Subject: Air-operated gate valve for our vacuum chambers

Hello,

We build vacuum coating chambers. We need an air-operated gate valve between chamber and pump, so that we can vent the chamber while the pump stays evacuated. We would take 1,000 a year.

The chamber works at 1e-9 mbar. With one side evacuated, the other can reach 1.4 bar absolute, either way round. We bake the line at 180 °C with the valve open; electrical parts and air fittings may come off for that.

The valve needs an ISO-F 100 flange on each side (eight M8 on 145 mm, straddling the long axis), 70 mm face to face, with the full 100 mm bore clear. Our pump ends in an ISO-K 100 flange, so please include a short removable pipe piece to suit, and the seals for both valve flanges. The roughing line meets the chamber side with a KF40 flange, 119 mm from the bore axis and 62 mm out from the valve's chamber face. All of it must stay within 550 mm long, 200 mm along the bore and 210 mm across, and weigh 16 kg at most. Pipework can pull with 2,000 N along the bore.

Air comes at 4 to 6 bar through 6 mm tube. The valve should shut within 1.5 s, and once shut must stay shut if the air fails. Our interlock levels the pressures to within 20 mbar before opening. The control panel needs a 230 V contact for each end position, and an operator must see the position at the valve. We expect 40,000 cycles between services, and the body should then stay in the line.

We aim to pay 2,300 euros each. You are a stainless vacuum fabricator; we can fund 40,000 euros of tooling, and we know that your clean room has one assembly bench.

Regards,
Purchasing, chamber systems

---

**What the brief loads and limits**

- Gas on the gate: 0.14 MPa on a 106 mm seal circle (8,825 mm²) is 1,240 N, from either side.
- Opening against 20 mbar: 0.002 MPa × 8,825 mm² = 18 N.
- Flat housing walls carry 1 bar of atmosphere.
- I aim somewhat above the brief: 1e-10 mbar, 1.6 bar absolute, 200 °C, 2,500 N of pull and 7 bar of air. The sums here use the brief's figures.
- The seal must not slide on its seat for 40,000 cycles, and everything in the vacuum runs dry.

**Moving a 112 mm gate within 550 mm**

The gate must move at least 56 + 50 = 106 mm to clear the bore, and then press squarely on its seat.

| Choice | Option | Verdict |
|---|---|---|
| Drive | Cylinder pushing the gate directly | Stroke 121 instead of 31 adds 90 mm of cylinder and, pro rata, 46 mm of bellows, and saves about 50 mm of lever room: about 585 mm, too long |
| | Short cylinder with lever and toggle | 499 mm; chosen |
| Pressing | Wedge gate | The squeezed seal slides on the seat |
| | Two plates spread by balls | Seal moves square to the seat; chosen |
| Stem seal | Sliding O-ring | Stem carries air into the vacuum |
| | Welded bellows | No sliding seal; chosen |
| Housing | Milled from one block | 316 × 165 × 70 mm is 29 kg of steel, mostly chips; too dear |
| | Casting | Pattern money, and pores can leak |
| | Welded plate and bar | Chosen for the price |

**Balls that spread the plates**

A ball guide runs on four rollers in grooves of the side rails. It carries twelve 7 mm balls in six pairs, between the gate and a counter plate. A leaf spring holds the plates together. When both meet the end stop, the guide goes 10 mm further; the balls climb ramps of 1.5 in 10 and each plate moves out 1.5 mm. The gate seals on the pump-side flange, so a vented chamber presses it onto its seat. The counter plate braces on the other flange.

The rubber is 3 mm high and is squeezed 0.7 mm, or 23%. On the way it clears the seat by 0.8 mm. A shim behind the end stop corrects for each welded housing: 0.1 mm more adds 0.03 mm of squeeze.

The gate is 4 mm thick. Even a simply supported plate only 2 mm thick, as under the seal groove, would see 1.24 × 0.14 × 53² / 2² = 122 MPa, below the 170 MPa proof stress of 316L.

**A toggle that stays shut without air**

The 31 mm stroke turns the lever 90 degrees, and its 81 mm arm and 61 mm links move the guide 120.6 mm. Less 10 mm on the ramps, the gate moves 110.6 mm and stands about 4.5 mm clear of the bore. Shut, the lever rests 2 degrees past dead centre with the piston on the cylinder floor, so the seal's thrust holds it there.

I estimate that locking takes 2.4 bar dry, and 3.1 bar at a friction of 0.6. On the 63 mm piston, 3.1 bar is 966 N. A 50 mm piston would need 4.9 bar, more than the 4 bar available.

**Keeping air out**

Walls are 3 mm. As a strip clamped between rails 128 mm apart, a wall sees 0.1 × 128² / 2 / 3² = 91 MPa; at 2 mm it would be 205 MPa, about the proof stress of 304.

The chamber already faces 356 mm of rubber cord at its flange and 333 mm on the gate. A bonnet cord would add 315 mm, so the bonnet gets a 0.5 mm copper sheet and a 0.2 mm high land. At 200 N/mm the land needs 63 kN. Ten M8 screws at 20 Nm give about 20 / (0.2 × 0.008) = 12.5 kN each, 125 kN in all.

The room around the bellows is vented to atmosphere, so leaking cylinder air cannot load the vacuum seal.

**Pieces for 1,000 valves and little tooling**

| Pieces | Material | Process and what it asks |
|---|---|---|
| Walls, ribs, body flanges | 304 | Laser; mouth ground after welding, with 0.4 mm of stock |
| Rails, end wall | 304 | Sawn bar; rails milled, end wall tapped |
| Port flanges, side port, nipple flanges, centring rings | 304 | Turned, seal face and recess together; nipple tube sawn |
| Bonnet, neck, lever bracket | 304 | Milled; round inside corners |
| Lever, links, ball guide | 316L | Laser; holes drilled and reamed |
| Gate; counter plate | 316L | Laser, then milled; laser, then coined at one thickness |
| Stem, gate studs, spring anchor | 316L | Turned |
| Bellows | 316L | Welded diaphragms; thin lips to weld to |
| Leaf spring | 301 | Laser, bent at large radii |
| Link pins; end stop, bush, rollers | CuAl10; phosphor bronze | Turned; run dry on stainless |
| Piston screw, guide shafts | 303 | Turned |
| Barrel, claws | 6063, 6061 | Extruded; open channels |
| Piston, floor, outer rings; cover, air block | 6061 | Turned; milled |
| Bonnet seal; gate seal | Silvered copper; FKM | Laser; moulded on the gate |
| Indicator box; slider | PBT; acetal | Injection moulded with draft |

Tooling money goes mainly into small moulds, extrusion dies and a coining die. Screws, balls, O-rings, retaining rings, switches, socket and air fittings are bought.

**Showing the position**

Two pins on the stem carry a slider below the barrel. On either side of the valve its white flag shows in one of two windows, and its cam works a microswitch at each end. An earth wire runs from the barrel to the socket, because the contacts carry mains.

**One bench, one mechanism**

1. Weld, grind, clean and leak-test the housing; choose the shim and fit the stop.
2. Weld neck, bracket, bellows and stem to the bonnet as one unit.
3. On the clean bench, build the plates, guide and balls, and pin them to the toggle.
4. Slide this mechanism into the housing over new copper; tighten the ten screws.
5. Add cylinder, air block and indicator; helium-test; fit rings and pipe piece.

**Verdicts**

| Target | Verdict |
|---|---|
| 100 mm clear bore | Met, gate about 4.5 mm clear |
| Flanges, 70 mm faces, KF40 place, ISO-K pipe piece, seals | Met: eight M8 on 145 mm, 22.5 degrees off the long axis; faces 2 × 35 mm apart; KF40 at 119 and 97 − 35 = 62 mm; pipe piece and both seals drawn |
| 550 × 200 × 210 mm; 16 kg | Met: 499 × 178 × 187 mm; about 14 kg |
| 1e-9 mbar | To be tested |
| 1.4 bar either way | To be tested; gate bending as above; from the pump side, balls and counter plate carry the 1,240 N, and their stresses must be worked out first |
| 180 °C bake | To be tested; indicator, its slider and the elbows bear only 80 °C and come off; metal fittings must then keep the opening air on, or vacuum can pull the valve shut |
| 2,000 N pull | To be tested; the pull alone, 500 N a claw, bends its arm at 21 MPa |
| 4 to 6 bar, 6 mm tube | Tube met; locking pressure to be tested |
| Shut in 1.5 s | To be tested; estimate 0.8 s through 1 mm throttles |
| Stays shut without air | Met, past dead centre on a stop |
| Opens at 20 mbar | To be tested; spring estimated at 47 N or more, against 18 N |
| Two 230 V contacts, visible position | Met: switches and socket rated 250 V, 5 A; flag in windows on either side |
| 40,000 cycles | To be tested |
| Body stays in line at service | Met, ten screws free the mechanism |
| One clean bench | One mechanism built on the bonnet suits it; whether its hours allow 1,000 a year is still to be worked out |
| 2,300 euros, 40,000 euros tooling | Not costed, which must be done before release; welded housing, short bellows and small tools serve them |

Weak spots, open until the buyer has answered on them:

- Without air, only seal friction holds the valve open, and vacuum on the bellows pulls it shut with about 100 N. If it must stay open then, the stem needs a catch, which isn't in the model yet.
- Dry, it may need 2.4 bar to release.
- The housing and mechanism are vented with the chamber.
- Each bonnet opening costs a copper seal, and a worn gate seal costs a gate.
- In mid travel neither switch signals.

design.py (build123d, millimetres) builds the pieces and their assembly, and ends with product, the parts list, where each made piece names the folder of its shop programs. Its other words: bodies: what moves as one, the first standing still; joins: how the copies of a body hold; joints: a tree, each at 0 in the pose drawn; after: joints that move first; holds_by: the pair that keeps a setting, or hand, or load; loose: taken away before the rest moves; flexible: thin and springy; stops: copies that meet at the end of a range; loops: pins that close a linkage; followers: pushed along until they touch; springs: their two ends; order: each copy with the way it comes from, and how far; show: about six seconds of the product at work; stands: false if it is held, hung or bolted down; mounted: what a wall, door or bench holds; part_of: the larger machine; yearly: how many are made in a year; spec: the ratings, loads, sizes and flows of such a product; harnesses: wires and cables with their ends, holds and runs, cut to length. Part 1 of 2:

FILE: design.py
"""Pneumatic UHV gate valve DN100, closed and locked. Places count from the middle of the bore."""
from math import asin, atan2, cos, degrees, hypot, radians, sin, sqrt, tan

from build123d import *


TAP_DRILL = {3: 2.5, 4: 3.3, 6: 5, 8: 6.8}
CLEAR = {2: 2.4, 3: 3.4, 4: 4.5, 6: 6.6, 8: 9}
EDGE, PLAY, TIGHT = 0.5, 0.04, 0.04  # chamfer; running and press fits, on the shaft
RELIEF_D, RELIEF_W = {6: 4.6, 8: 6.3}, 2  # thread reliefs
FACE_SEAL_DEPTH, LEAD_IN = 1.15, 20  # seat of a 1.5 cord; slope that an O-ring passes

# Main flanges: ISO-F 100
BORE, FLANGE_D, FACE_Y, RECESS_D, RECESS_DEPTH = 100, 165, 35, 102, 4.5
BOLT_CIRCLE, BOLTS, BOLT_START, BOLT_DEPTH = 145, 8, 22.5, 12
SEAT_D = 120  # spigot, whose end is the seat
AXIS_Z = FLANGE_D / 2
# Side port: KF40
PORT_X, PORT_Y, PORT_D, PORT_BORE, PORT_SPIGOT = 119, 97, 44.5, 40, 43
KF_D, KF_RIM, KF_TAPER, KF_RECESS, KF_DEPTH = 55, 3, 15, 41.2, 2.5
# Housing
END_X, MOUTH_X, BODY_W, SEAT_Y, WALL, WELD_GAP = -73, 233.5, 142, 11, 3, 0.2
WALL_Y = SEAT_Y + WALL
RAIL_T, RAIL_INSET = 6, 1
RAIL_X, RAIL_Z = END_X + RAIL_INSET, BODY_W / 2 - RAIL_INSET - RAIL_T
TRACK_W, TRACK_DEPTH, TRACK_PLAY, TRACK_X, TRACK_FLARE = 4.4, 2, 0.3, -52, 8  # roller groove, which ends short of the end wall
END_T, STOP_D, STOP_BEVEL, STOP_THREAD, VENT_D = 12, 21, 1.5, 8, 2  # end wall and end stop, whose bevel clears the seams
SHIM_D, SHIM_BORE, SHIM_T = 10, 5, 1  # chosen from 0.2 to 1.8 for the welded housing: 0.1 more squeezes the gate seal 0.03 more
CROSS_X, CROSS_T, CROSS_W, CROSS_BEVEL, RIB_Y, RIB_T, RIB_Z = 145.5, 8, 142, 2, 34, 5, 55.5
# Bonnet joint
PLATE_T, BONNET_W, BONNET_H, BONNET_BEVEL = 12, 70, 145, 1
MOUTH_STOCK = 0.4  # ground off walls, rails and flanges together, after welding
FLANGE_X = MOUTH_X + MOUTH_STOCK - PLATE_T
GASKET, GASKET_WINDOW, GASKET_T = (66, 140, 3), (23, 133, 2.5), 0.5  # width, height, corner
LAND, LAND_W, LAND_H = (25, 136, 4), 0.6, 0.2  # ridge on the bonnet; 200 N a mm sink it into the copper, until the faces bear
BONNET_X = MOUTH_X + GASKET_T + LAND_H
BONNET_SCREWS = [(y, z) for y in (-21.5, 21.5) for z in (-64, -48, 0, 48, 64)]
HEAD_SEAT_D, HEAD_SEAT_DEPTH = 14, 8.7  # the four screws under the cylinder base take a short bit in a flat torque wrench
DOWEL, DOWEL_HOLE, DOWEL_DEPTH, DOWELS = 4, 3.98, 6, [(-24, 24), (24, -30)]  # the bonnet fits one way round only
NECK_SPIGOT, LET_IN = (24, 60, 5), 2  # neck and lever bracket are let into the bonnet
# Neck and cylinder, whose axis lies above that of the housing
DRIVE_Z, NECK_W, CYL_W, CYL_H, BASE_D = 8.5, 27, 70, 84, 93
NECK_X, BASE_X, BARREL_X, COVER_X, COVER_T = BONNET_X + PLATE_T, 267, 280, 408, 4
COVER_BEVEL, COVER_ROUND = 12, 6
SHAFT_PITCH, SHAFT_D, SHAFT_AF, SHAFT_SQUARE, SHAFT_THREAD = 56.5, 9, 8, (14, 22), 12
SHAFTS = [(i * SHAFT_PITCH / 2, j * SHAFT_PITCH / 2) for i in (-1, 1) for j in (-1, 1)]
CHANNEL_D, LIP_Z, GROOVE_W, GROOVE_DEPTH = 9.6, 27, 21, 5
BREATHER_D, BREATHER_Y = 3.5, 26  # vents the room round the bellows
CAVITY, CAVITY_X = (20, 24, 4.5), 265  # room for the push links
REGISTER_D, REGISTER_H, REGISTER_PLAY, VOID_D, CYL_BORE, CYL_MOUTH, COVER_SEAL_D = 59, 2, 0.15, 58, 63, 64, 67.6
SLOT_W, SLOT_X = 17, 341  # way of the driving pins
STROKE = 31
# Feedthrough
STEM_D, STEM_PLAY, BUSH_D, BUSH_L, BUSH_COLLAR, BUSH_COLLAR_T, STEM_VENT_Z = 14, 0.1, 18, 18, 20, 1.5, 11.5
BELLOWS_OD, BELLOWS_ID, BELLOWS_L = 46, 26, 16
WELD_LIP_W, WELD_LIP_T, WELD_RELIEF = 1.5, 0.4, 1.6  # thin lips on neck and stem, edge-welded to the bellows' outer rims
BELLOWS_X = BARREL_X + REGISTER_H + WELD_RELIEF + WELD_LIP_T
HEAD_X, HEAD_D = BELLOWS_X + BELLOWS_L, BELLOWS_OD - 2 * WELD_LIP_W  # the stem's head is the bellows end piece
HEAD_L, HEAD_RIM, HEAD_FLAT = 10, 2.5, 15
SOCKET_DEPTH, STEM_THREAD, DRIVER_AT, DRIVER_Y, DRIVER_DEPTH, DRIVER_L = 6, 14, 6, 6, 8, 35
# Cylinder floor, piston and piston screw
FLOOR_X, FLOOR_D, FLOOR_TIGHT, FLOOR_L, FLOOR_BORE = 342, 61, 0.09, 9, 12.4  # only its seal touches the rod
FLOOR_GROOVE, ROD_GROOVE = (57.8, 2, 4.7), (15.2, 4.5, 7.2)  # root diameter, from, to
PISTON_X = FLOOR_X + FLOOR_L
PISTON_L = COVER_X - REGISTER_H - STROKE - PISTON_X
PISTON_D, PISTON_SKIRT, PISTON_NOSE, PISTON_BOSS, HUB_DEPTH, NUT_SEAT, NUT_ROOM = 62.6, (4, 18), 24, 40, 8, 20, 22
BAND_GROOVE, PISTON_GROOVE, HUB_GROOVE = (59.9, 6, 10), (58, 12, 16), (15.2, 1.5, 4.2)
SPANNER_HOLE, SPANNER_PITCH, SPANNER_DEPTH, ADJUST = 4, 31, 5, 0.8  # a pin spanner screws the piston so far either way
ROD_D, ROD_X, ROD_THREAD, NUT_THREAD, ROD_AF, ROD_FLATS = 12, HEAD_X + HEAD_L - SOCKET_DEPTH, 12, 17.5, 10, (5.5, 10.5)
ROD_L = PISTON_X + HUB_DEPTH - ADJUST - ROD_X
# Air block and fittings: G1/8
BLOCK_X, BLOCK_L, BLOCK_W, BLOCK_T, AIR_PITCH = 365, 62, 36, 9.5, 30
BLOCK_SCREWS = [(x, y) for x in (-24, 24) for y in (-14, 14)]
BLOCK_SEAT_D, BLOCK_SEAT_DEPTH = 6, 2.5
G18, G18_PITCH, ADAPTER_H, ELBOW_H, ELBOW_L, ELBOW_TURNS = 9.728, 0.907, 23, 15.5, 20, (-90, -145)
AIR_X = (BLOCK_X - AIR_PITCH / 2, BLOCK_X + AIR_PITCH / 2)  # opens, closes
AIR_D, FEED_D, PLUG_BALL, AIR_SEAL_D, GALLERY_Z, PLUG_X = 2.9, 4, 3, 14, 37, 403.5  # drilled passages
FEED_X, PLUG_SEAT_D = PISTON_X + 2, 2
THROTTLE_D = 1  # in each port: a stroke takes 0.8 s and lands softly
TOP_Z, UNDER_Z, DRIVER_Z = DRIVE_Z + CYL_H / 2, DRIVE_Z - CYL_H / 2, DRIVE_Z - HEAD_FLAT + DRIVER_DEPTH
# Gate pack
BALL_RING, POCKET_X, RAMP_RUN, ANCHOR_D, SQUARE, SQUARE_DEPTH = 35, 5, 10, 44, 17, 1
PUMP_HOLE_D, PUMP_HOLE_R = 14, 42
BALL, BALL_HOLE, POCKET_R, LIFT, POCKET_DEPTH = 7, 7.1, 4, 1.5, 1.8
RAMP = degrees(atan2(LIFT, RAMP_RUN))
POCKET_CENTRE = BALL / 2 - POCKET_DEPTH + (POCKET_R - BALL / 2) / cos(radians(RAMP))  # of the deep end, above the plate
POCKETS = [(POCKET_X + BALL_RING * cos(radians(a)), BALL_RING * sin(radians(a))) for a in range(30, 360, 60)]
BALLS = [(x - RAMP_RUN, z) for x, z in POCKETS]
PACK_Y = BALL + LIFT - POCKET_DEPTH  # inner face of each plate when locked
GATE_D, GATE_T, COUNTER_D, COUNTER_T, DISH_R, DISH_RIM = 112, 4, 111.8, 3, 49.5, 52.5
SEAL_D, SEAL_W, SEAL_DEPTH, SEAL_FOOT, BEAD_W, BEAD_H = 106, 4, 2, 0.9, 1.8, 1
ANCHOR_T, ANCHOR_NECK, PAD_D, PAD_T, PAD_PITCH = 5, 6, 18, 3.2, 10
LEAF_L, LEAF_W, LEAF_T, LEAF_ROOT, LEAF_R, LEAF_SIT, LEAF_FREE = 98, 18, 0.8, 10, 5, 2, 11  # 47 N open, 85 N locked
BELLY_W, BELLY_X = 36, (4, 20)  # the leaf's wide middle
GUIDE_HOLE, GUIDE_HOLE_X = 55, -4  # once the balls are down, its edge takes the anchor along
STUD_X, STUD_D, STUD_SEAT, STUD_HEAD, STUD_HEAD_T = 44, 6, 1, 9, 1.2
STUD_NECK, STUD_NECK_W, STUD_COLLAR, SLIDE_ON = 4, 1.5, 2, 10  # the leaf passes the necks only when it is propped
MARK_D, MARK_DEPTH = 2, 0.5  # the marks on gate and ball guide must face each other
STUD_L = PACK_Y + (STUD_X + STUD_HEAD / 2 - LEAF_ROOT) * tan(radians(LEAF_SIT))
GUIDE_T, GUIDE_W, GUIDE_FRONT, GUIDE_BACK, FORK_W, FORK_X, WAIST = 10, 125, -50, 60, 20, 51, (56, 34)
ROLLER_D, ROLLER_BORE, ROLLER_W, ROLLER_SLOT, SLOT_SAW_D, SLOT_SAW_Z = 16, 4.05, 4, 4.2, 40, 68
ROLLERS = [(x, s * (RAIL_Z + TRACK_DEPTH - TRACK_PLAY - ROLLER_D / 2)) for x in (-40, 40) for s in (-1, 1)]
# Toggle, which rests OVER degrees past dead centre; places are (x, z)
PIVOT, LEVER, CRANK, CRANK_ANGLE, TOGGLE, PUSH, OVER = (211, 27.5), 81, 22, 45, 61, 28, 2
PIN_D, EYE_R, LEVER_T, LINK_T, SIDE_PLAY, TONGUE_L, BRACKET_FOOT = 6, 6.5, 6, 3, 0.15, 15, 5.5
LINK_Y = LEVER_T / 2 + SIDE_PLAY
CLIP_Y, CLIP_D, CLIP_W, PIN_L = LINK_Y + LINK_T + SIDE_PLAY, 5, 0.75, 17
LEVER_ANGLE = degrees(asin(PIVOT[1] / (LEVER + TOGGLE))) - OVER
SWING = CRANK_ANGLE + degrees(asin(STROKE / CRANK - cos(radians(CRANK_ANGLE))))
# Position indicator
BOX_X, BOX_L, BOX_W, BOX_H, BOX_WALL, DRAFT = 324.5, 80, 48.5, 26, 2, 0.6
BOX_SCREWS = [(x, y) for x in (-40.25, 40.25) for y in (-20, 20)]
POST_D, POST_H, FIN_L, FIN_T, FIN_PITCH = 8.5, 24.5, 88.5, 2.2, 13
FLAG_X, FLAG_W, FLAG_H, WINDOW_W = 310.5, 2.4, 5.5, 2.6
JACK_X, JACK_D, JACK_EARS, JACK_PAD, PAD_H, BLANK_X, BLANK_Y, BLANK_D = 309, 23, 31.5, 41, 0.4, 339, 12.5, 16
CUP_R, CUP_H, LUG_PITCH, LUG_Y, LUG_Z = 4.5, 6, 7.5, -5, -4.4  # solder points of socket and switches
SLIDER_T, SLIDER_GAP, CAM_X, CAM_L, CAM_W, CAM_H = 2, 0.3, 323, 10, 4, 10
CAM_RISE, CAM_REST = 3, 3  # at the end of the stroke a lever's tip stands near the top of the 45 degree flank
SWITCH_Y, SWITCH_TOP, SWITCH_T, SWITCH_HOLES = 11.7, 4.7, 6.4, 9.5
SWITCH_SCREW = 1.8  # in holes of 2.4: swinging a switch on its screws sets its click by 1 of stroke either way
FEELER_AT, FEELER_L, FEELER_SWING, FEELER_PRESSED = (8, 7.8), 15.8, 11, 9.2  # it clicks 0.6 before the stroke ends, as the toggle passes dead centre
SWITCHES = [(x + s * (FEELER_L - FEELER_AT[0] - CAM_REST), -s * SWITCH_Y, turn) for x, s, turn in ((CAM_X, 1, 0), (CAM_X + STROKE, -1, 180))]
EARTH, EARTH_DEPTH, EARTH_WASHER_T, EARTH_LUG_T = (293, 15), 9, 0.5, 0.8  # earths the valve, as the contacts may carry mains
# Centring rings: ISO 100. Nipple: ISO-K 100
LIP_D, LIP_H, WEB, CORD, CORD_ID, VEE, OUTER_RING_D, SPLIT_W, SPLIT_AT = 101.7, 2, 3.9, 5.3, 108, 20, 128, 2, 165
K_D, K_T, CLAW_GROOVE, CLAW_DEPTH, RIM_GROOVE = 130, 12, (115, 125), 2, (127, 4.5, 7.5)
NIPPLE_L, TUBE_D, TUBE_SEAT = 42, 108, 3
CLAW_W, CLAW_H, CLAW_HEEL, RING_GIVE = 16, 24, 82, 2  # the claws leave the split ring room to open, until its O-ring fills 82%


def arm(length, angle):
    """The end of an arm of the lever, so many degrees below the way to the bore."""
    return PIVOT[0] - length * cos(radians(angle)), PIVOT[1] - length * sin(radians(angle))


def coupling(knee):
    """Where the toggle links hold the ball guide."""
    return knee[0] - sqrt(TOGGLE**2 - knee[1] ** 2), 0


KNEE, CRANK_PIN = arm(LEVER, LEVER_ANGLE), arm(CRANK, CRANK_ANGLE)
COUPLING = coupling(KNEE)
STEM_PIN = (CRANK_PIN[0] + sqrt(PUSH**2 - (CRANK_PIN[1] - DRIVE_Z) ** 2), DRIVE_Z)
TRAVEL = coupling(arm(LEVER, LEVER_ANGLE + SWING))[0] - COUPLING[0]
STEM_TIP = STEM_PIN[0] - EYE_R - HEAD_X
CUT = Mode.SUBTRACT
ON_FLOOR = (Align.CENTER, Align.CENTER, Align.MIN)


def disc(d, z0, z1, mode=Mode.ADD):
    with Locations((0, 0, (z0 + z1) / 2)):
        Cylinder(d / 2, abs(z1 - z0), mode=mode)


def block(xs, ys, zs, mode=Mode.ADD):
    with Locations(tuple(sum(span) / 2 for span in (xs, ys, zs))):
        Box(*(abs(b - a) for a, b in (xs, ys, zs)), mode=mode)


def both(size):
    return -size / 2, size / 2


def tapped(d, mouth, end):
    """A blind thread, with the tap drill's hole half a diameter deeper."""
    disc(d, mouth, end, CUT)
    disc(TAP_DRILL[d], mouth, end + (d if end > mouth else -d) / 2, CUT)


def groove(root, z0, z1):
    disc(2 * FLANGE_D, z0, z1, CUT)
    disc(root, z0, z1)


def lead_in(small, large):
    """Length of the slope between two diameters."""
    return (large - small) / 2 / tan(radians(LEAD_IN))


def rims(piece, *circles):
    """The round edges of these (diameter, height)."""
    return [e for e in piece.edges().filter_by(GeomType.CIRCLE)
            if any(abs(2 * e.radius - d) < 0.1 and abs(e.arc_center.Z - z) < 0.01 for d, z in circles)]


def make_tube(outer, inner, length):
    with BuildPart() as p:
        disc(outer, 0, length)
        disc(inner, 0, length, CUT)
    return p.part


# ---- Housing; the weld beads are left to the welder

def make_wall(side_port, stock=0):
    with BuildPart() as p:
        block((END_X, MOUTH_X + stock), both(BODY_W), (0, WALL))
        disc(SEAT_D + WELD_GAP, 0, WALL, CUT)
        if side_port:
            with Locations((PORT_X, 0)):
                disc(PORT_SPIGOT + WELD_GAP, 0, WALL, CUT)
    return p.part


def make_front_wall():
    return make_wall(side_port=True)


def make_rear_wall():
    return make_wall(side_port=False)


def track_outline():
    """The roller groove, flared where it runs out at the mouth."""
    mouth = MOUTH_X - RAIL_X
    side = [(TRACK_X - RAIL_X, TRACK_W / 2), (mouth - TRACK_FLARE, TRACK_W / 2), (mouth + TRACK_W, TRACK_FLARE / 2)]
    with BuildSketch() as s:
        Polygon(*[(x, -y) for x, y in side], *side[::-1], align=None)
        fillet(s.vertices(), 2)
    return s.sketch


def make_side_rail():
    with BuildPart() as p:
        block((0, MOUTH_X - RAIL_X), both(2 * SEAT_Y), (-RAIL_T, 0))
        extrude(track_outline(), -TRACK_DEPTH, mode=CUT)
    return p.part


def make_end_wall():
    with BuildPart() as p:
        block(both(2 * RAIL_Z), both(2 * SEAT_Y), (-END_T, 0))
        tapped(4, 0, -STOP_THREAD)
    return p.part


def make_end_stop():
    with BuildPart() as p:
        disc(STOP_D, 0, -GATE_D / 2 - RAIL_X - END_T - SHIM_T)
        Hole(CLEAR[4] / 2)
        chamfer(rims(p, (STOP_D, 0)), STOP_BEVEL)
    return p.part


def make_port_flange():
    back, seat = FACE_Y - WALL_Y, FACE_Y - SEAT_Y
    with BuildPart() as p:
        disc(FLANGE_D, 0, back)
        disc(SEAT_D, back, seat)
        disc(BORE, 0, seat, CUT)
        disc(RECESS_D, 0, RECESS_DEPTH, CUT)
        chamfer(rims(p, (FLANGE_D, 0), (FLANGE_D, back), (BORE, seat)), EDGE)
        with PolarLocations(BOLT_CIRCLE / 2, BOLTS, BOLT_START):
            tapped(8, 0, BOLT_DEPTH)
    return p.part


def make_side_port():
    shoulder, end = PORT_Y - WALL_Y, PORT_Y - SEAT_Y
    with BuildPart() as p:
        disc(KF_D, 0, KF_RIM)
        with Locations((0, 0, KF_RIM)):
            Cone(KF_D / 2, PORT_D / 2, (KF_D - PORT_D) / 2 * tan(radians(KF_TAPER)), align=ON_FLOOR)
        disc(PORT_D, 0, shoulder)
        disc(PORT_SPIGOT, shoulder, end)
        disc(PORT_BORE, 0, end, CUT)
        disc(KF_RECESS, 0, KF_DEPTH, CUT)
    return p.part


def bar_outline(side):
    """A bar across the front (-1) or rear (1) wall."""
    with BuildSketch() as s:
        with Locations((side * (WALL_Y + RIB_Y) / 2, 0)):
            Rectangle(RIB_Y - WALL_Y, CROSS_W)
        chamfer([v for v in s.vertices() if abs(v.X) > WALL_Y + 1], CROSS_BEVEL)
    return s.sketch


def make_cross_rib():
    with BuildPart() as p:
        extrude(bar_outline(1), CROSS_T)
    return p.part


def make_long_rib():
    with BuildPart() as p:
        block((0, FLANGE_X - CROSS_X - CROSS_T), (0, RIB_Y - WALL_Y), (0, RIB_T))
    return p.part


def make_flange_bar(side):
    """Walls and rails run through between the two flanges, so no seam of theirs holds vacuum."""
    with BuildPart() as p:
        extrude(bar_outline(side), MOUTH_X - FLANGE_X)
        for d, places in ((8, BONNET_SCREWS), (DOWEL_HOLE, DOWELS)):
            with Locations([(y, z) for y, z in places if y * side > 0]):
                Hole(d / 2)
    return p.part


def make_body_flange():
    return make_flange_bar(-1)


def make_rear_body_flange():
    return make_flange_bar(1)


# ---- Bonnet and feedthrough

def make_bonnet_seal():  # drawn before the land sinks in
    with BuildPart() as p:
        with BuildSketch():
            RectangleRounded(*GASKET)
            RectangleRounded(*GASKET_WINDOW, mode=CUT)
            for d, places in ((CLEAR[8], BONNET_SCREWS), (DOWEL + 0.2, DOWELS)):
                with Locations(places):
                    Circle(d / 2, mode=CUT)
        extrude(amount=GASKET_T)
    return p.part


def bonnet_outline():
    with BuildSketch() as s:
        Rectangle(BONNET_W, BONNET_H)
        chamfer(s.vertices(), BONNET_BEVEL)
    return s.sketch


def grown(size, amount):
    """A rounded rectangle of (width, height, corner), so much larger all round."""
    with BuildSketch() as s:
        RectangleRounded(*size)
        offset(amount=amount)
    return s.sketch


def bracket_seat():
    with BuildSketch() as s:
        with Locations((0, PIVOT[1])):
            RectangleRounded(2 * (LINK_Y + LINK_T) + PLAY, 2 * (EYE_R + 3), 3)
    return s.sketch


def make_bonnet():
    with BuildPart() as p:
        extrude(bonnet_outline(), PLATE_T)
        extrude(grown(LAND, LAND_W / 2) - grown(LAND, -LAND_W / 2), -LAND_H)
        extrude(bracket_seat(), LET_IN, mode=CUT)
        for size, depth in ((NECK_SPIGOT, LET_IN), (CAVITY, PLATE_T)):
            with BuildSketch(Plane((0, DRIVE_Z, PLATE_T))):
                RectangleRounded(*size)
            extrude(amount=-depth, mode=CUT)
        with Locations([(y, z, PLATE_T) for y, z in BONNET_SCREWS]):
            CounterBoreHole(CLEAR[8] / 2, HEAD_SEAT_D / 2, HEAD_SEAT_DEPTH)
        with Locations(DOWELS):
            disc(DOWEL + 0.2, 0, DOWEL_DEPTH, CUT)
    return p.part


def base_outline():
    with BuildSketch() as s:
        Rectangle(CYL_W, CYL_H)
        Circle(BASE_D / 2, mode=Mode.INTERSECT)
    return s.sketch


def make_neck():
    """Neck and cylinder base; the barrel stands on z = 0."""
    foot, base, top = NECK_X - BARREL_X, BASE_X - BARREL_X, BELLOWS_X - BARREL_X
    with BuildPart() as p:
        extrude(base_outline(), base)
        block(both(NECK_W), both(CYL_H), (foot, base))
        disc(REGISTER_D - REGISTER_PLAY, 0, REGISTER_H)
        disc(HEAD_D, 0, top)
        disc(BELLOWS_OD, top - WELD_LIP_T, top)
        with BuildSketch(Plane.XY.offset(foot)):
            add(grown(NECK_SPIGOT, -PLAY / 2))
        extrude(amount=-LET_IN)
        with BuildSketch(Plane.XY.offset(foot - LET_IN)):
            RectangleRounded(*CAVITY)
        extrude(amount=CAVITY_X - NECK_X + LET_IN, mode=CUT)
        disc(BUSH_D, foot, top, CUT)
        with Locations((0, -STEM_VENT_Z)):  # the bellows is pumped through this hole
            disc(VENT_D, CAVITY_X - BARREL_X - 1, top, CUT)
        with Locations(SHAFTS):
            disc(6, base, 0, CUT)
        with Locations((BREATHER_Y, 0)):
            disc(BREATHER_D, base / 2 - 2, REGISTER_H, CUT)
        with Locations(Location((0, 0, base / 2), (0, 90, 0))):
            disc(BREATHER_D, BREATHER_Y, CYL_W / 2, CUT)
    return p.part


def make_stem_bush():
    """A straight knurl keeps it in the neck through bake-out."""
    with BuildPart() as p:
        disc(BUSH_D + TIGHT, 0, BUSH_L)
        disc(BUSH_COLLAR, BUSH_L, BUSH_L + BUSH_COLLAR_T)
        Hole(STEM_D / 2)
        chamfer(rims(p, (BUSH_D, 0)), EDGE)
    return p.part


def make_bellows():  # its welded folds are drawn as a tube
    return make_tube(BELLOWS_OD, BELLOWS_ID, BELLOWS_L)


def turned_stem():
    floor = HEAD_L - SOCKET_DEPTH
    with BuildPart() as p:
        disc(HEAD_D, 0, HEAD_L)
        disc(BELLOWS_OD, 0, WELD_LIP_T)
        disc(STEM_D - STEM_PLAY, STEM_TIP, 0)
        chamfer(rims(p, (STEM_D - STEM_PLAY, STEM_TIP), (HEAD_D, HEAD_L)), EDGE)
        disc(ROD_D, floor, HEAD_L, CUT)
        tapped(8, floor, floor - STEM_THREAD)
    return p.part


def make_stem():
    """A spanner on the head's flats keeps torque off the bellows."""
    with BuildPart() as p:
        add(turned_stem())
        for side in (-1, 1):
            block((side * LEVER_T / 2, side * STEM_D), both(STEM_D), (STEM_TIP, STEM_TIP + TONGUE_L), CUT)
            block(both(HEAD_D), (side * HEAD_FLAT, side * HEAD_D), (HEAD_RIM, HEAD_L), CUT)
        with Locations(Location((0, 0, STEM_TIP + EYE_R), (0, 90, 0))):
            disc(PIN_D, *both(STEM_D), CUT)
        with Locations(Location((0, -HEAD_FLAT, DRIVER_AT), (-90, 0, 0))), GridLocations(2 * DRIVER_Y, 0, 2, 1):
            disc(DOWEL, 0, DRIVER_DEPTH, CUT)  # H11, for grooved pins ISO 8740
    return p.part


# ---- Toggle

def make_lever_bracket():
    foot = BONNET_X + LET_IN - PIVOT[0]
    with BuildPart() as p:
        block((-EYE_R, foot), both(2 * EYE_R), both(2 * (LINK_Y + LINK_T)))
        block((-EYE_R, foot - BRACKET_FOOT), both(2 * EYE_R), both(2 * LINK_Y), CUT)
        Hole(PIN_D / 2)
    return p.part


LEVER_EYES = [(0, 0), (LEVER, 0), (CRANK * cos(radians(CRANK_ANGLE - LEVER_ANGLE)), CRANK * sin(radians(CRANK_ANGLE - LEVER_ANGLE)))]


def make_lever():
    with BuildPart() as p:
        with BuildSketch():
            Polygon(*LEVER_EYES, align=None)
            offset(amount=EYE_R)
            with Locations(LEVER_EYES):
                Circle(PIN_D / 2, mode=CUT)
        extrude(amount=LEVER_T)
    return p.part


def make_link(length):
    with BuildPart() as p:
        with BuildSketch():
            SlotCenterPoint((length / 2, 0), (length, 0), 2 * EYE_R)
            with Locations((0, 0), (length, 0)):
                Circle(PIN_D / 2, mode=CUT)
        extrude(amount=LINK_T)
    return p.part


def make_toggle_link():
    return make_link(TOGGLE)


def make_push_link():
    return make_link(PUSH)


def make_link_pin():
    with BuildPart() as p:
        disc(PIN_D - PLAY, *both(PIN_L))
        chamfer(rims(p, (PIN_D, PIN_L / 2)), 0.3)
        for side in (-1, 1):
            groove(CLIP_D, side * CLIP_Y, side * (CLIP_Y + CLIP_W))
    return p.part


# ---- Gate pack

def guide_outline():
    with BuildSketch() as s:
        Rectangle(-2 * GUIDE_FRONT, GUIDE_W)
        with Locations((GUIDE_BACK / 2, 0)):
            Rectangle(GUIDE_BACK, 2 * BALL_RING)
        with GridLocations(0, GUIDE_W, 1, 2):  # waist between the roller lugs
            Rectangle(*WAIST, mode=CUT)
        with Locations((FORK_X, 0)):
            Rectangle(GUIDE_W, FORK_W, align=(Align.MAX, Align.CENTER), mode=CUT)
        with Locations((GUIDE_HOLE_X, 0)):
            Circle(GUIDE_HOLE / 2, mode=CUT)
        fillet(s.vertices(), 3)
        SlotCenterPoint(((GUIDE_BACK - 1 + COUPLING[0]) / 2, 0), COUPLING, 2 * EYE_R)
    return s.sketch


def make_ball_guide():
    with BuildPart() as p:
        extrude(guide_outline(), GUIDE_T / 2, both=True)
        for side in (-1, 1):
            block((GUIDE_BACK, COUPLING[0] + EYE_R), both(FORK_W), (side * LEVER_T / 2, side * GUIDE_T), CUT)
        for d, places in ((BALL_HOLE, BALLS), (DOWEL_HOLE, ROLLERS), (PIN_D, [COUPLING])):
            with Locations(places):
                Hole(d / 2)
        with Locations([(x, SLOT_SAW_Z * z / abs(z)) for x, z in ROLLERS]):
            disc(SLOT_SAW_D, *both(ROLLER_SLOT), CUT)
        with Locations((GUIDE_BACK - MARK_D, 0, -GUIDE_T / 2)):
            disc(MARK_D, 0, MARK_DEPTH, CUT)
    return p.part


def make_roller():
    return make_tube(ROLLER_D, ROLLER_BORE, ROLLER_W)


def teardrops(face, radius):
    """Six round-ended ramps, for a plate whose inner face lies at this height."""
    with BuildPart() as ramp:
        with BuildSketch():
            SlotCenterPoint((-RAMP_RUN / 2 - 1, 0), (0, 0), 2 * radius)
            split(bisect_by=Plane.XZ)
        revolve(axis=Axis.X)
    return [Location((x, y, face + POCKET_CENTRE), (0, RAMP, 0)) * Rot(-90, 0, 0) * ramp.part for x, y in POCKETS]


def make_gate():
    """The seal's side is z = 0."""
    with BuildPart() as p:
        disc(GATE_D, 0, GATE_T)
        add(make_tube(SEAL_D + SEAL_W, SEAL_D - SEAL_W, SEAL_DEPTH), mode=CUT)
        add(teardrops(GATE_T, POCKET_R), mode=CUT)
        with GridLocations(2 * STUD_X, 0, 2, 1):
            disc(STUD_D, GATE_T - STUD_SEAT, GATE_T, CUT)
        with Locations((STUD_X, 0)):
            disc(MARK_D, 0, MARK_DEPTH, CUT)
    return p.part


def make_gate_seal():  # drawn as moulded; the seat squeezes it 0.7
    with BuildPart() as p:
        with BuildSketch(Plane.XZ) as s:
            with Locations((SEAL_D / 2, SEAL_DEPTH)):
                Rectangle(SEAL_W, SEAL_FOOT, align=(Align.CENTER, Align.MAX))
                Rectangle(BEAD_W, SEAL_DEPTH + BEAD_H, align=(Align.CENTER, Align.MAX))
            fillet(s.vertices().group_by(Axis.Y)[0], BEAD_W / 2 - 0.1)
        revolve(axis=Axis.Z)
    return p.part


def make_gate_stud():
    with BuildPart() as p:
        disc(STUD_D - PLAY, -STUD_SEAT, STUD_L)
        groove(STUD_NECK, STUD_L - STUD_COLLAR - STUD_NECK_W, STUD_L - STUD_COLLAR)
        disc(STUD_HEAD, STUD_L, STUD_L + STUD_HEAD_T)
    return p.part


def dished_plate(diameter):
    """The counter plate as coined; its rim bears on z = 0."""
    dish = SEAT_Y - PACK_Y - COUNTER_T
    shift = COUNTER_T * tan(atan2(dish, DISH_RIM - DISH_R) / 2)
    with BuildPart() as p:
        add(teardrops(dish + COUNTER_T, POCKET_R + COUNTER_T))
        split(bisect_by=Plane.XY.offset(dish + 1), keep=Keep.BOTTOM)
        with BuildSketch(Plane.XZ):
            Polygon((0, dish), (DISH_R, dish), (DISH_RIM, 0), (diameter / 2, 0), (diameter / 2, COUNTER_T),
                    (DISH_RIM + shift, COUNTER_T), (DISH_R + shift, dish + COUNTER_T), (0, dish + COUNTER_T), align=None)
        revolve(axis=Axis.Z)
        add(teardrops(dish + COUNTER_T, POCKET_R), mode=CUT)
    return p.part


def make_counter_plate():
    with BuildPart() as p:
        add(dished_plate(COUNTER_D))
        Hole((ANCHOR_D + WELD_GAP) / 2)
        with PolarLocations(PUMP_HOLE_R, 3):
            Hole(PUMP_HOLE_D / 2)
    return p.part


def make_spring_anchor():
    """Stiffens the middle of the counter plate, whose inner face is z = 0. The groove under the pad vents the threads."""
    with BuildPart() as p:
        disc(ANCHOR_D, *both(ANCHOR_T))
        disc(ANCHOR_NECK, 0, PACK_Y)
        disc(PAD_D, PACK_Y - PAD_T, PACK_Y)
        with GridLocations(0, PAD_PITCH, 1, 2):
            tapped(3, PACK_Y, ANCHOR_T / 2)
        with BuildSketch(Plane.XY.offset(-ANCHOR_T / 2)):
            RectangleRounded(SQUARE, SQUARE, 2)
        extrude(amount=SQUARE_DEPTH, mode=CUT)
    return p.part


def leaf_outline():
    """A fork at one end and a keyhole at the other take the gate's studs, whose collars then lock in round eyes."""
    with BuildSketch() as s:
        Rectangle(LEAF_L, LEAF_W)
        belly = [(BELLY_X[1], LEAF_W / 2), (BELLY_X[0], BELLY_W / 2), (-BELLY_X[0], BELLY_W / 2), (-BELLY_X[1], LEAF_W / 2)]
        Polygon(*[(side * x, side * y) for side in (1, -1) for x, y in belly], align=None)
        fillet(s.vertices(), 3)
        with GridLocations(2 * STUD_X, 0, 2, 1):
            Circle(STUD_D / 2 + 0.3, mode=CUT)
            Rectangle(SLIDE_ON, STUD_NECK + 0.3, align=(Align.MAX, Align.CENTER), mode=CUT)
        with Locations((STUD_X - SLIDE_ON, 0)):
            Circle(STUD_HEAD / 2 + 0.3, mode=CUT)
        with GridLocations(0, PAD_PITCH, 1, 2):
            Circle(CLEAR[3] / 2, mode=CUT)
    return s.sketch


def make_leaf_spring():
    tip = LEAF_L / 2 + 1
    drop = (tip - LEAF_ROOT) * tan(radians(LEAF_SIT))
    under = [(-tip, -drop), (-LEAF_ROOT, 0), (LEAF_ROOT, 0), (tip, -drop)]
    with BuildPart() as p:
        with BuildSketch(Plane.XZ) as s:
            Polygon(*under, *[(x, z + LEAF_T) for x, z in under[::-1]], align=None)
            for height in (0, LEAF_T):
                fillet([v for v in s.vertices() if abs(abs(v.X) - LEAF_ROOT) + abs(v.Y - height) < 0.01], LEAF_R + height)
        extrude(amount=BELLY_W, both=True)
        extrude(leaf_outline(), PACK_Y, both=True, mode=Mode.INTERSECT)
    return p.part


# ---- Air cylinder

def make_guide_shaft():  # it only ties barrel and cover to the base, and the bush guides the stem
    length = COVER_X - BARREL_X - 0.3  # short of the cover, so that the barrel is clamped
    with BuildPart() as p:
        disc(SHAFT_D, 0, length)
        disc(6, -SHAFT_THREAD, 0)
        chamfer(rims(p, (6, -SHAFT_THREAD)), 0.7)
        groove(RELIEF_D[6], -RELIEF_W, 0)
        with PolarLocations(SHAFT_AF / 2, 4):
            block((0, SHAFT_D), both(SHAFT_D), SHAFT_SQUARE, CUT)
        tapped(6, length, length - SHAFT_THREAD)
    return p.part


def barrel_profile():
    corner = SHAFT_PITCH / 2
    with BuildSketch() as s:
        Rectangle(CYL_W, CYL_H)
        for x, y in SHAFTS:
            with Locations((x, y)):
                Circle(CHANNEL_D / 2, mode=CUT)
            with Locations((x / corner * CYL_W / 2, y / corner * CYL_H / 2)):
                Rectangle(CYL_W - SHAFT_PITCH + CHANNEL_D, CYL_H - SHAFT_PITCH, mode=CUT)
                Rectangle(CYL_W - SHAFT_PITCH, CYL_H - 2 * LIP_Z, mode=CUT)
        with Locations((0, -CYL_H / 2)):
            Rectangle(GROOVE_W, 2 * GROOVE_DEPTH, mode=CUT)
        fillet([v for v in s.vertices() if abs(abs(v.Y) - corner) > 0.01], 0.8)
        Circle(VOID_D / 2, mode=CUT)
    return s.sketch


def bored_barrel():
    """The mouth is relieved past the cross hole, so that the piston seal passes it unsqueezed."""
    length = COVER_X - BARREL_X
    with BuildPart() as p:
        extrude(barrel_profile(), length)
        disc(REGISTER_D, 0, REGISTER_H + 1, CUT)
        disc(FLOOR_D, FLOOR_X - BARREL_X, length, CUT)
        for small, large, x in ((FLOOR_D, CYL_BORE, PISTON_X), (CYL_BORE, CYL_MOUTH, PLUG_X - 2 * PLUG_SEAT_D)):
            with Locations((0, 0, x - BARREL_X)):
                Cone(small / 2, large / 2, lead_in(small, large), align=ON_FLOOR, mode=CUT)
                disc(large, lead_in(small, large), length, CUT)
        disc(COVER_SEAL_D, length - FACE_SEAL_DEPTH, length, CUT)
    return p.part


def make_barrel():
    top = CYL_H / 2
    with BuildPart() as p:
        add(bored_barrel())
        with Locations((0, GALLERY_Z)):  # leads the closing air behind the piston
            disc(AIR_D, AIR_X[1] - THROTTLE_D - BARREL_X, COVER_X - BARREL_X, CUT)
        upright = Plane((0, 0, -BARREL_X), x_dir=(0, 0, 1), z_dir=(0, 1, 0))
        with Locations(upright):
            for x, d, end in ((FEED_X, FEED_D, GALLERY_Z - 2), (FEED_X, THROTTLE_D, 0), (AIR_X[1], THROTTLE_D, GALLERY_Z),
                              (PLUG_X, AIR_D, top - PLUG_BALL), (PLUG_X, PLUG_SEAT_D, 0)):
                with Locations((x, 0)):
                    disc(d, end, top, CUT)
            with Locations([(BLOCK_X + x, y) for x, y in BLOCK_SCREWS]):
                tapped(3, top, top - 8)
            with Locations([(BOX_X + x, y) for x, y in BOX_SCREWS]):
                tapped(4, -top, 12 - top)
            with Locations(EARTH):
                tapped(4, -top, EARTH_DEPTH - top)
        with BuildSketch(upright):
            with Locations((BARREL_X, 0)):
                RectangleRounded(2 * (SLOT_X - BARREL_X), SLOT_W, 3.5)
        extrude(amount=-top, mode=CUT)
    return p.part


def make_cylinder_floor():
    with BuildPart() as p:
        disc(FLOOR_D + FLOOR_TIGHT, 0, FLOOR_L)
        groove(*FLOOR_GROOVE)
        disc(FLOOR_BORE, 0, FLOOR_L, CUT)
        disc(*ROD_GROOVE, CUT)
        chamfer(rims(p, (FLOOR_D, 0)), EDGE)
    return p.part


def make_piston():
    """With the cover off, screwing it along its rod sets how far the toggle passes dead centre; the nut then jams it."""
    with BuildPart() as p:
        disc(PISTON_NOSE, 0, PISTON_SKIRT[0])
        disc(PISTON_D, *PISTON_SKIRT)
        disc(PISTON_BOSS, PISTON_SKIRT[1], PISTON_L)
        groove(*BAND_GROOVE)
        groove(*PISTON_GROOVE)
        disc(8, 0, PISTON_L, CUT)
        disc(ROD_D, 0, HUB_DEPTH, CUT)
        disc(*HUB_GROOVE, CUT)
        disc(NUT_ROOM, NUT_SEAT, PISTON_L, CUT)
        chamfer(rims(p, *[(PISTON_D, z) for z in PISTON_SKIRT], (PISTON_NOSE, 0), (PISTON_BOSS, PISTON_L)), EDGE)
        with GridLocations(0, SPANNER_PITCH, 1, 2):
            disc(SPANNER_HOLE, PISTON_L - SPANNER_DEPTH, PISTON_L, CUT)
    return p.part


def make_piston_screw():
    """Its shoulder, z = 0, is drawn onto the floor of the stem's socket with 9 Nm."""
    nose = ROD_D - 1.4
    slope = lead_in(nose, ROD_D)
    with BuildPart() as p:
        disc(8, -ROD_THREAD, ROD_L + NUT_THREAD)
        disc(ROD_D - PLAY, 0, ROD_L - slope)
        with Locations((0, 0, ROD_L - slope)):
            Cone((ROD_D - PLAY) / 2, nose / 2, slope, align=ON_FLOOR)
        chamfer(rims(p, (8, -ROD_THREAD), (8, ROD_L + NUT_THREAD)), 0.8)
        chamfer(rims(p, (ROD_D, 0)), 0.3)
        groove(RELIEF_D[8], -RELIEF_W, 0)
        groove(RELIEF_D[8], ROD_L, ROD_L + RELIEF_W)
        with PolarLocations(ROD_AF / 2, 2):
            block((0, ROD_D), both(ROD_D), ROD_FLATS, CUT)
    return p.part


def cover_outline():
    with BuildSketch() as s:
        Rectangle(CYL_W, CYL_H)
        chamfer(s.vertices(), COVER_BEVEL)
        fillet(s.vertices(), COVER_ROUND)
    return s.sketch


def make_cover():
    with BuildPart() as p:
        extrude(cover_outline(), COVER_T)
        disc(CYL_MOUTH - REGISTER_PLAY, -REGISTER_H, 0)
        disc(ROD_D, -REGISTER_H, 0, CUT)  # room for the rod's tip
        with Locations(SHAFTS):
            Hole(CLEAR[6] / 2)
    return p.part


def make_air_block():
    with BuildPart() as p:
        Box(BLOCK_L, BLOCK_W, BLOCK_T, align=ON_FLOOR)
        with GridLocations(AIR_PITCH, 0, 2, 1):
            disc(G18, 0, BLOCK_T, CUT)
            disc(AIR_SEAL_D, 0, FACE_SEAL_DEPTH, CUT)
        with Locations([(x, y, BLOCK_T) for x, y in BLOCK_SCREWS]):
            CounterBoreHole(CLEAR[3] / 2, BLOCK_SEAT_D / 2, BLOCK_SEAT_DEPTH)
    return p.part


# ---- Position indicator

def box_outside():
    """The indicator box before it is hollowed; its rim is z = 0."""
    with BuildPart() as p:
        with BuildSketch():
            RectangleRounded(BOX_L, BOX_W, 2)
        extrude(amount=-BOX_H, taper=DRAFT)
        with BuildSketch():
            with GridLocations(0, FIN_PITCH, 1, 3):
                Rectangle(FIN_L, FIN_T)
        extrude(amount=-BOX_H, taper=DRAFT)
        with Locations([(x, y, -BOX_H) for x, y in BOX_SCREWS]):
            Cone(POST_D / 2 + 0.2, POST_D / 2 + 0.1, BOX_H - POST_H, align=ON_FLOOR, mode=CUT)
        with BuildSketch():
            with Locations(BOX_SCREWS):
                Circle(POST_D / 2)
        extrude(amount=-POST_H, taper=DRAFT)
        with BuildSketch(Plane.XY.offset(-BOX_H)):
            with Locations((JACK_X - BOX_X, 0)):
                Circle(JACK_PAD / 2)
            with Locations((BLANK_X - BOX_X, -BLANK_Y), (BLANK_X - BOX_X, BLANK_Y)):
                Circle(BLANK_D / 2)
        extrude(amount=-PAD_H)
    return p.part


def make_indicator_box():
    floor, seat = BOX_WALL - BOX_H, -SWITCH_TOP - SWITCH_T
    bosses = [(x + dx - BOX_X, y) for x, y, _ in SWITCHES for dx in both(SWITCH_HOLES)]
    with BuildPart() as p:
        add(box_outside())
        with BuildSketch() as room:
            Rectangle(BOX_L - 2 * BOX_WALL, BOX_W - 2 * BOX_WALL)
            with Locations(BOX_SCREWS):
                Circle(POST_D / 2, mode=CUT)
            fillet(room.vertices(), 1.5)
        extrude(amount=floor, taper=DRAFT, mode=CUT)
        fillet(p.edges().filter_by_position(Axis.Z, floor - 0.01, floor + 0.01), EDGE)
        with Locations([(x, y, -POST_H) for x, y in BOX_SCREWS]):
            Cone(CLEAR[4] / 2, CLEAR[4] / 2 + 0.25, POST_H, align=ON_FLOOR, mode=CUT)
        with Locations([(x, y, floor) for x, y in bosses]):
            Cone(2.15, 2, seat - floor, align=ON_FLOOR)
            with Locations((0, 0, seat - floor - 7)):
                Cone(0.66, 0.73, 7, align=ON_FLOOR, mode=CUT)
        with BuildSketch(Plane.XZ):
            with Locations((FLAG_X - BOX_X, -FLAG_H / 2), (FLAG_X + STROKE - BOX_X, -FLAG_H / 2)):
                Trapezoid(WINDOW_W, FLAG_H, 87, rotation=180)
        extrude(amount=BOX_W, both=True, mode=CUT)
        with Locations((JACK_X - BOX_X, 0)):
            disc(JACK_D + 0.3, -BOX_H - PAD_H, floor, CUT)
            with GridLocations(JACK_EARS, 0, 2, 1):
                disc(CLEAR[2], -BOX_H - PAD_H, floor, CUT)
    return p.part


def make_slider():
    """x = 0 at the flags; the two bosses run in the barrel's groove."""
    pins, cam = HEAD_X + DRIVER_AT - FLAG_X, CAM_X - FLAG_X
    span, floor = BOX_W - 2 * BOX_WALL - 3 * SLIDER_GAP, DRIVER_Z - DRIVER_L - UNDER_Z + SLIDER_GAP
    with BuildPart() as p:
        block((pins - 5, cam + CAM_L / 2 + 1), both(GROOVE_W), (-SLIDER_T, 0))
        block(both(FLAG_W), both(span), (-SLIDER_T, 0))
        with BuildSketch(Plane.XY.offset(-SLIDER_T)):
            with GridLocations(0, span - SLIDER_T, 1, 2):
                Rectangle(FLAG_W, SLIDER_T)
        extrude(amount=SLIDER_T - FLAG_H, taper=DRAFT)
        with BuildSketch(Plane.XY.offset(-SLIDER_T)):
            flank = [(-CAM_L / 2, CAM_RISE - CAM_W / 2), (CAM_RISE - CAM_L / 2, -CAM_W / 2), (CAM_L / 2, -CAM_W / 2)]
            Polygon(*[(cam + s * x, s * y) for s in (1, -1) for x, y in flank], align=None)
        extrude(amount=SLIDER_T - CAM_H, taper=DRAFT)
        with Locations((pins, -DRIVER_Y), (pins, DRIVER_Y)):
            Cone(4.1, 4, GROOVE_DEPTH, align=ON_FLOOR)
            disc(DOWEL, floor, GROOVE_DEPTH, CUT)  # the ridges of the grooved pins bite here, and their ends set the gap to the barrel
    return p.part


# ---- Rings, nipple and claws

def cord_seat(side):
    """The vee that holds the O-ring, from inside (-1) or outside (1), as (radius, height)."""
    root = (CORD_ID + CORD) / 2 + side * CORD / 2 / cos(radians(VEE))
    edge = root - side * WEB / 2 * tan(radians(VEE))
    return [(edge, -WEB / 2), (root, 0), (edge, WEB / 2)]


def make_centring_ring():
    with BuildPart() as p:
        with BuildSketch(Plane.XZ):
            Polygon((0, -WEB / 2), *cord_seat(-1), (0, WEB / 2), align=None)
        revolve(axis=Axis.Z)
        disc(LIP_D, *both(WEB + 2 * LIP_H))
        Hole(BORE / 2)
    return p.part


def make_outer_ring():  # the clamped one is drawn unopened
    """Split, so that it springs over the O-ring and gives as that is squeezed."""
    with BuildPart() as p:
        with BuildSketch(Plane.XZ):
            Polygon((OUTER_RING_D / 2, -WEB / 2), (OUTER_RING_D / 2, WEB / 2), *cord_seat(1)[::-1], align=None)
        revolve(axis=Axis.Z)
        block((0, OUTER_RING_D), both(SPLIT_W), both(WEB), CUT)
    return p.part


def make_nipple_flange():
    with BuildPart() as p:
        disc(K_D, 0, K_T)
        chamfer(rims(p, (K_D, 0), (K_D, K_T)), EDGE)
        groove(*RIM_GROOVE)
        disc(RECESS_D, 0, K_T, CUT)
        disc(TUBE_D + WELD_GAP, K_T - TUBE_SEAT, K_T, CUT)
        with Locations((0, 0, K_T - CLAW_DEPTH)):
            add(make_tube(*CLAW_GROOVE[::-1], CLAW_DEPTH), mode=CUT)
    return p.part


def make_nipple_tube():
    return make_tube(TUBE_D, RECESS_D, NIPPLE_L - 2 * (K_T - TUBE_SEAT))

def claw_profile():
    """x runs outward from the bolt, y up from the valve's flange."""
    nose, toe, side, heel = (r - BOLT_CIRCLE / 2 for r in (CLAW_GROOVE[0] / 2 + 0.5, CLAW_GROOVE[1] / 2 - 1, OUTER_RING_D / 2 + RING_GIVE, CLAW_HEEL))
    grip, throat = WEB + K_T - CLAW_DEPTH, WEB + K_T + 0.6
    with BuildSketch() as s:
        Polygon((side, 0), (heel, 0), (heel, CLAW_H), (nose + 4, CLAW_H), (nose, CLAW_H - 4), (nose, grip),
                (toe, grip), (toe, throat), (side, throat), align=None)
        fillet(s.vertices(), EDGE)
    return s.sketch


def make_claw():
    with BuildPart() as p:
        extrude(claw_profile(), CLAW_W / 2, both=True)
        with Locations(Rot(-90, 0, 0)):
            disc(CLEAR[8], 0, CLAW_H, CUT)
    return p.part


# ---- Bought parts

def make_screw(d, length, head_d, head_h, key=0, dome=0, vent=0):
    """With a hexagon socket of this key size, or else a cross recess."""
    with BuildPart() as p:
        disc(d, -length, 0)
        disc(head_d, 0, head_h)
        fillet(rims(p, (head_d, head_h)), dome or d / 10)
        with BuildSketch(Plane.XY.offset(head_h)):
            if key:
                RegularPolygon(key / 2, 6, major_radius=False)
            else:
                Rectangle(d, d / 4)
                Rectangle(d / 4, d)
        extrude(amount=-0.55 * head_h, mode=CUT)
        if vent:
            Hole(vent / 2)
    return p.part


def make_hexagon(flats, height, shank=0, hole=0):
    """With chamfered corners; an M8 bolt if it has a shank."""
    with BuildPart() as p:
        disc(1.2 * flats, 0, height)
        chamfer(p.edges().filter_by(GeomType.CIRCLE), 0.09 * flats)
        with BuildSketch():
            RegularPolygon(flats / 2, 6, major_radius=False, rotation=30)
        extrude(amount=height, mode=Mode.INTERSECT)
        if shank:
            disc(8, -shank, 0)
        if hole:
            Hole(hole / 2)
    return p.part


def make_dowel(length):  # also the grooved pins, whose three ridges are left off
    with BuildPart() as p:
        disc(DOWEL, 0, length)
        chamfer(p.edges().filter_by(GeomType.CIRCLE), 0.4)
    return p.part


def make_o_ring(inner, cord):
    return Torus((inner + cord) / 2, cord / 2)


def make_retaining_ring():
    with BuildPart() as p:
        add(make_tube(11, CLIP_D, 0.7))
        block((0, 6), both(4.2), (0, 0.7), CUT)
    return p.part


def make_adapter():
    # Its taper thread, which draws tight on sealing tape before the hexagon seats, is drawn parallel
    with BuildPart() as p:
        with Locations((0, 0, 4)):
            add(make_hexagon(14, ADAPTER_H - 4))
        disc(G18, -6, 4)
        disc(G18, ADAPTER_H - 8, ADAPTER_H, CUT)
        disc(5, -6, ADAPTER_H, CUT)
    return p.part


def make_elbow():  # its swivel and its collar are drawn fixed
    with BuildPart() as p:
        disc(G18, -6, 0)
        add(make_hexagon(11, 3.5))
        disc(10, 0, ELBOW_H + 5)
        fillet(rims(p, (10, ELBOW_H + 5)), 4.5)
        with Locations(Location((0, 0, ELBOW_H), (0, 90, 0))):
            disc(9.6, 0, 6)
            disc(12, 6, ELBOW_L)
            disc(8, ELBOW_L - 5, ELBOW_L, CUT)
            disc(9, ELBOW_L - 5, ELBOW_L - 3.5, CUT)
            disc(6, 7, ELBOW_L, CUT)
            disc(4, 0, ELBOW_L, CUT)
        disc(4.5, -6, ELBOW_H + 2.5, CUT)
    return p.part


def make_release_collar():
    with BuildPart() as p:
        disc(9, -5, -3.5)
        disc(8, -5, 2)
        disc(11.5, 2, 3.5)
        Hole(3)
    return p.part


def make_microswitch():
    """Its top is z = 0, between the two holes; the lever lies toward +y."""
    with BuildPart() as p:
        block(both(19.8), (-2.5, 7), (-SWITCH_T, 0))
        with GridLocations(SWITCH_HOLES, 0, 2, 1):
            Hole(1.2)
        with Locations((-LUG_PITCH, 0), (0, 0)):
            block(both(0.5), (LUG_Y - 1, -2.5), (LUG_Z, -2))
    return p.part


def make_switch_lever():
    with BuildPart() as p:
        disc(1.6, *both(3.6))
        block((-FEELER_L, 0), both(0.3), both(3.6))
        with Locations((-FEELER_L, 0.6)):
            disc(2.6, *both(3.6))
    return p.part


def make_socket():  # its thread is drawn as ridges
    """Seven-pin panel socket; its flange lies on z = 0, inside the box."""
    with BuildPart() as p:
        with BuildSketch():
            Circle(JACK_D / 2 + 1)
            SlotCenterToCenter(JACK_EARS, 6)
            with GridLocations(JACK_EARS, 0, 2, 1):
                Circle(1, mode=CUT)
        extrude(amount=4)
        disc(JACK_D, -5, 0)
        disc(JACK_D - 1.5, -11, 0)
        for z in (-7, -9, -11):
            disc(JACK_D, z, z + 1)
        disc(18.5, -17, 0)
        disc(15, -17, -7, CUT)
        with Locations((0, 0), *PolarLocations(CUP_R, 6).locations):
            disc(1.5, -14, CUP_H)
    return p.part


# ---- Places

def point(x, y, z):
    return [x, y, z + AXIS_Z]


def at(x, y, z, turn=0):
    """The piece's z points up."""
    return Pos(*point(x, y, z)) * Rot(0, 0, turn)


def down(x, y, z):
    return at(x, y, z) * Rot(180, 0, 0)


def to_front(x, y, z, turn=0):
    return at(x, y, z) * Rot(90, 0, turn)


def to_rear(x, y, z, turn=0):
    return at(x, y, z) * Rot(-90, 0, turn)


def along(x, y=0, z=DRIVE_Z, turn=0):
    """The piece's z points toward the cover, its y up."""
    return at(x, y, z) * Plane.YZ.location * Rot(0, 0, turn)


def links(start, end):
    turn = degrees(atan2(end[1] - start[1], end[0] - start[0]))
    return [to_front(start[0], y, start[1], turn) for y in (-LINK_Y, LINK_Y + LINK_T)]


PINS = [PIVOT, CRANK_PIN, KNEE, STEM_PIN, COUPLING]
RING_Y = (-FACE_Y - CORD / 2, FACE_Y + WEB / 2)
CLAW_TURNS = [90 * k - BOLT_START for k in range(4)]
BOX_FLOOR, ELBOW_Z = UNDER_Z - BOX_H + BOX_WALL, TOP_Z + BLOCK_T + ADAPTER_H

if __name__ == "__main__":
    rail, flange, cross_rib, long_rib = make_side_rail(), make_port_flange(), make_cross_rib(), make_long_rib()
    toggle_link, push_link, link_pin, clip = make_toggle_link(), make_push_link(), make_link_pin(), make_retaining_ring()
    roller, stud, shaft, claw = make_roller(), make_gate_stud(), make_guide_shaft(), make_claw()
    centring_ring, outer_ring, nipple_flange = make_centring_ring(), make_outer_ring(), make_nipple_flange()
    adapter, elbow, collar, switch, feeler = make_adapter(), make_elbow(), make_release_collar(), make_microswitch(), make_switch_lever()
    bonnet_screw, cover_screw = make_screw(8, 12, 13, 8, key=6), make_screw(6, 14, 12, 4.6, dome=2.5)
    block_screw, box_screw = make_screw(3, 14, 5.6, 2.4, dome=1.2), make_screw(4, 35, 8, 3.1, dome=1.6)
    spring_screw, switch_screw = make_screw(3, 4, 5.7, 1.65, key=2, dome=1.4), make_screw(SWITCH_SCREW, 12, 3.4, 1.5, dome=0.6)
    socket_screw, washer = make_screw(2, 6, 4, 1.6, dome=0.8), make_tube(16, 8.4, 1.6)
    claws = [to_rear(0, FACE_Y, 0, a) * Pos(BOLT_CIRCLE / 2, 0) for a in CLAW_TURNS]
    elbows = [at(x, 0, ELBOW_Z, a) for x, a in zip(AIR_X, ELBOW_TURNS)]
    switches = [at(x, y, UNDER_Z - SWITCH_TOP, a) for x, y, a in SWITCHES]
    assembly = Compound(children=[
        to_rear(0, SEAT_Y, 0) * make_rear_wall(),  # Rear wall-1
        to_front(0, -SEAT_Y, 0) * make_front_wall(),  # Front wall-1
        at(RAIL_X, 0, -RAIL_Z) * rail,  # Side rail-1
        down(RAIL_X, 0, RAIL_Z) * rail,  # Side rail-2
        along(RAIL_X + END_T, 0, 0, 90) * make_end_wall(),  # End wall-1
        along(RAIL_X + END_T, 0, 0) * make_tube(SHIM_D, SHIM_BORE, SHIM_T),  # Stop shim-1
        along(RAIL_X + END_T + SHIM_T, 0, 0) * make_end_stop(),  # End stop-1
        along(-GATE_D / 2, 0, 0) * make_screw(4, 10, 7, 4, key=3, vent=1),  # Stop screw-1
        to_rear(0, -FACE_Y, 0) * flange,  # Port flange-1
        to_front(0, FACE_Y, 0) * flange,  # Port flange-2
        to_rear(PORT_X, -PORT_Y, 0) * make_side_port(),  # Side port-1
        along(CROSS_X, 0, 0, 180) * cross_rib,  # Cross rib-1
        along(CROSS_X, 0, 0) * cross_rib,  # Cross rib-2
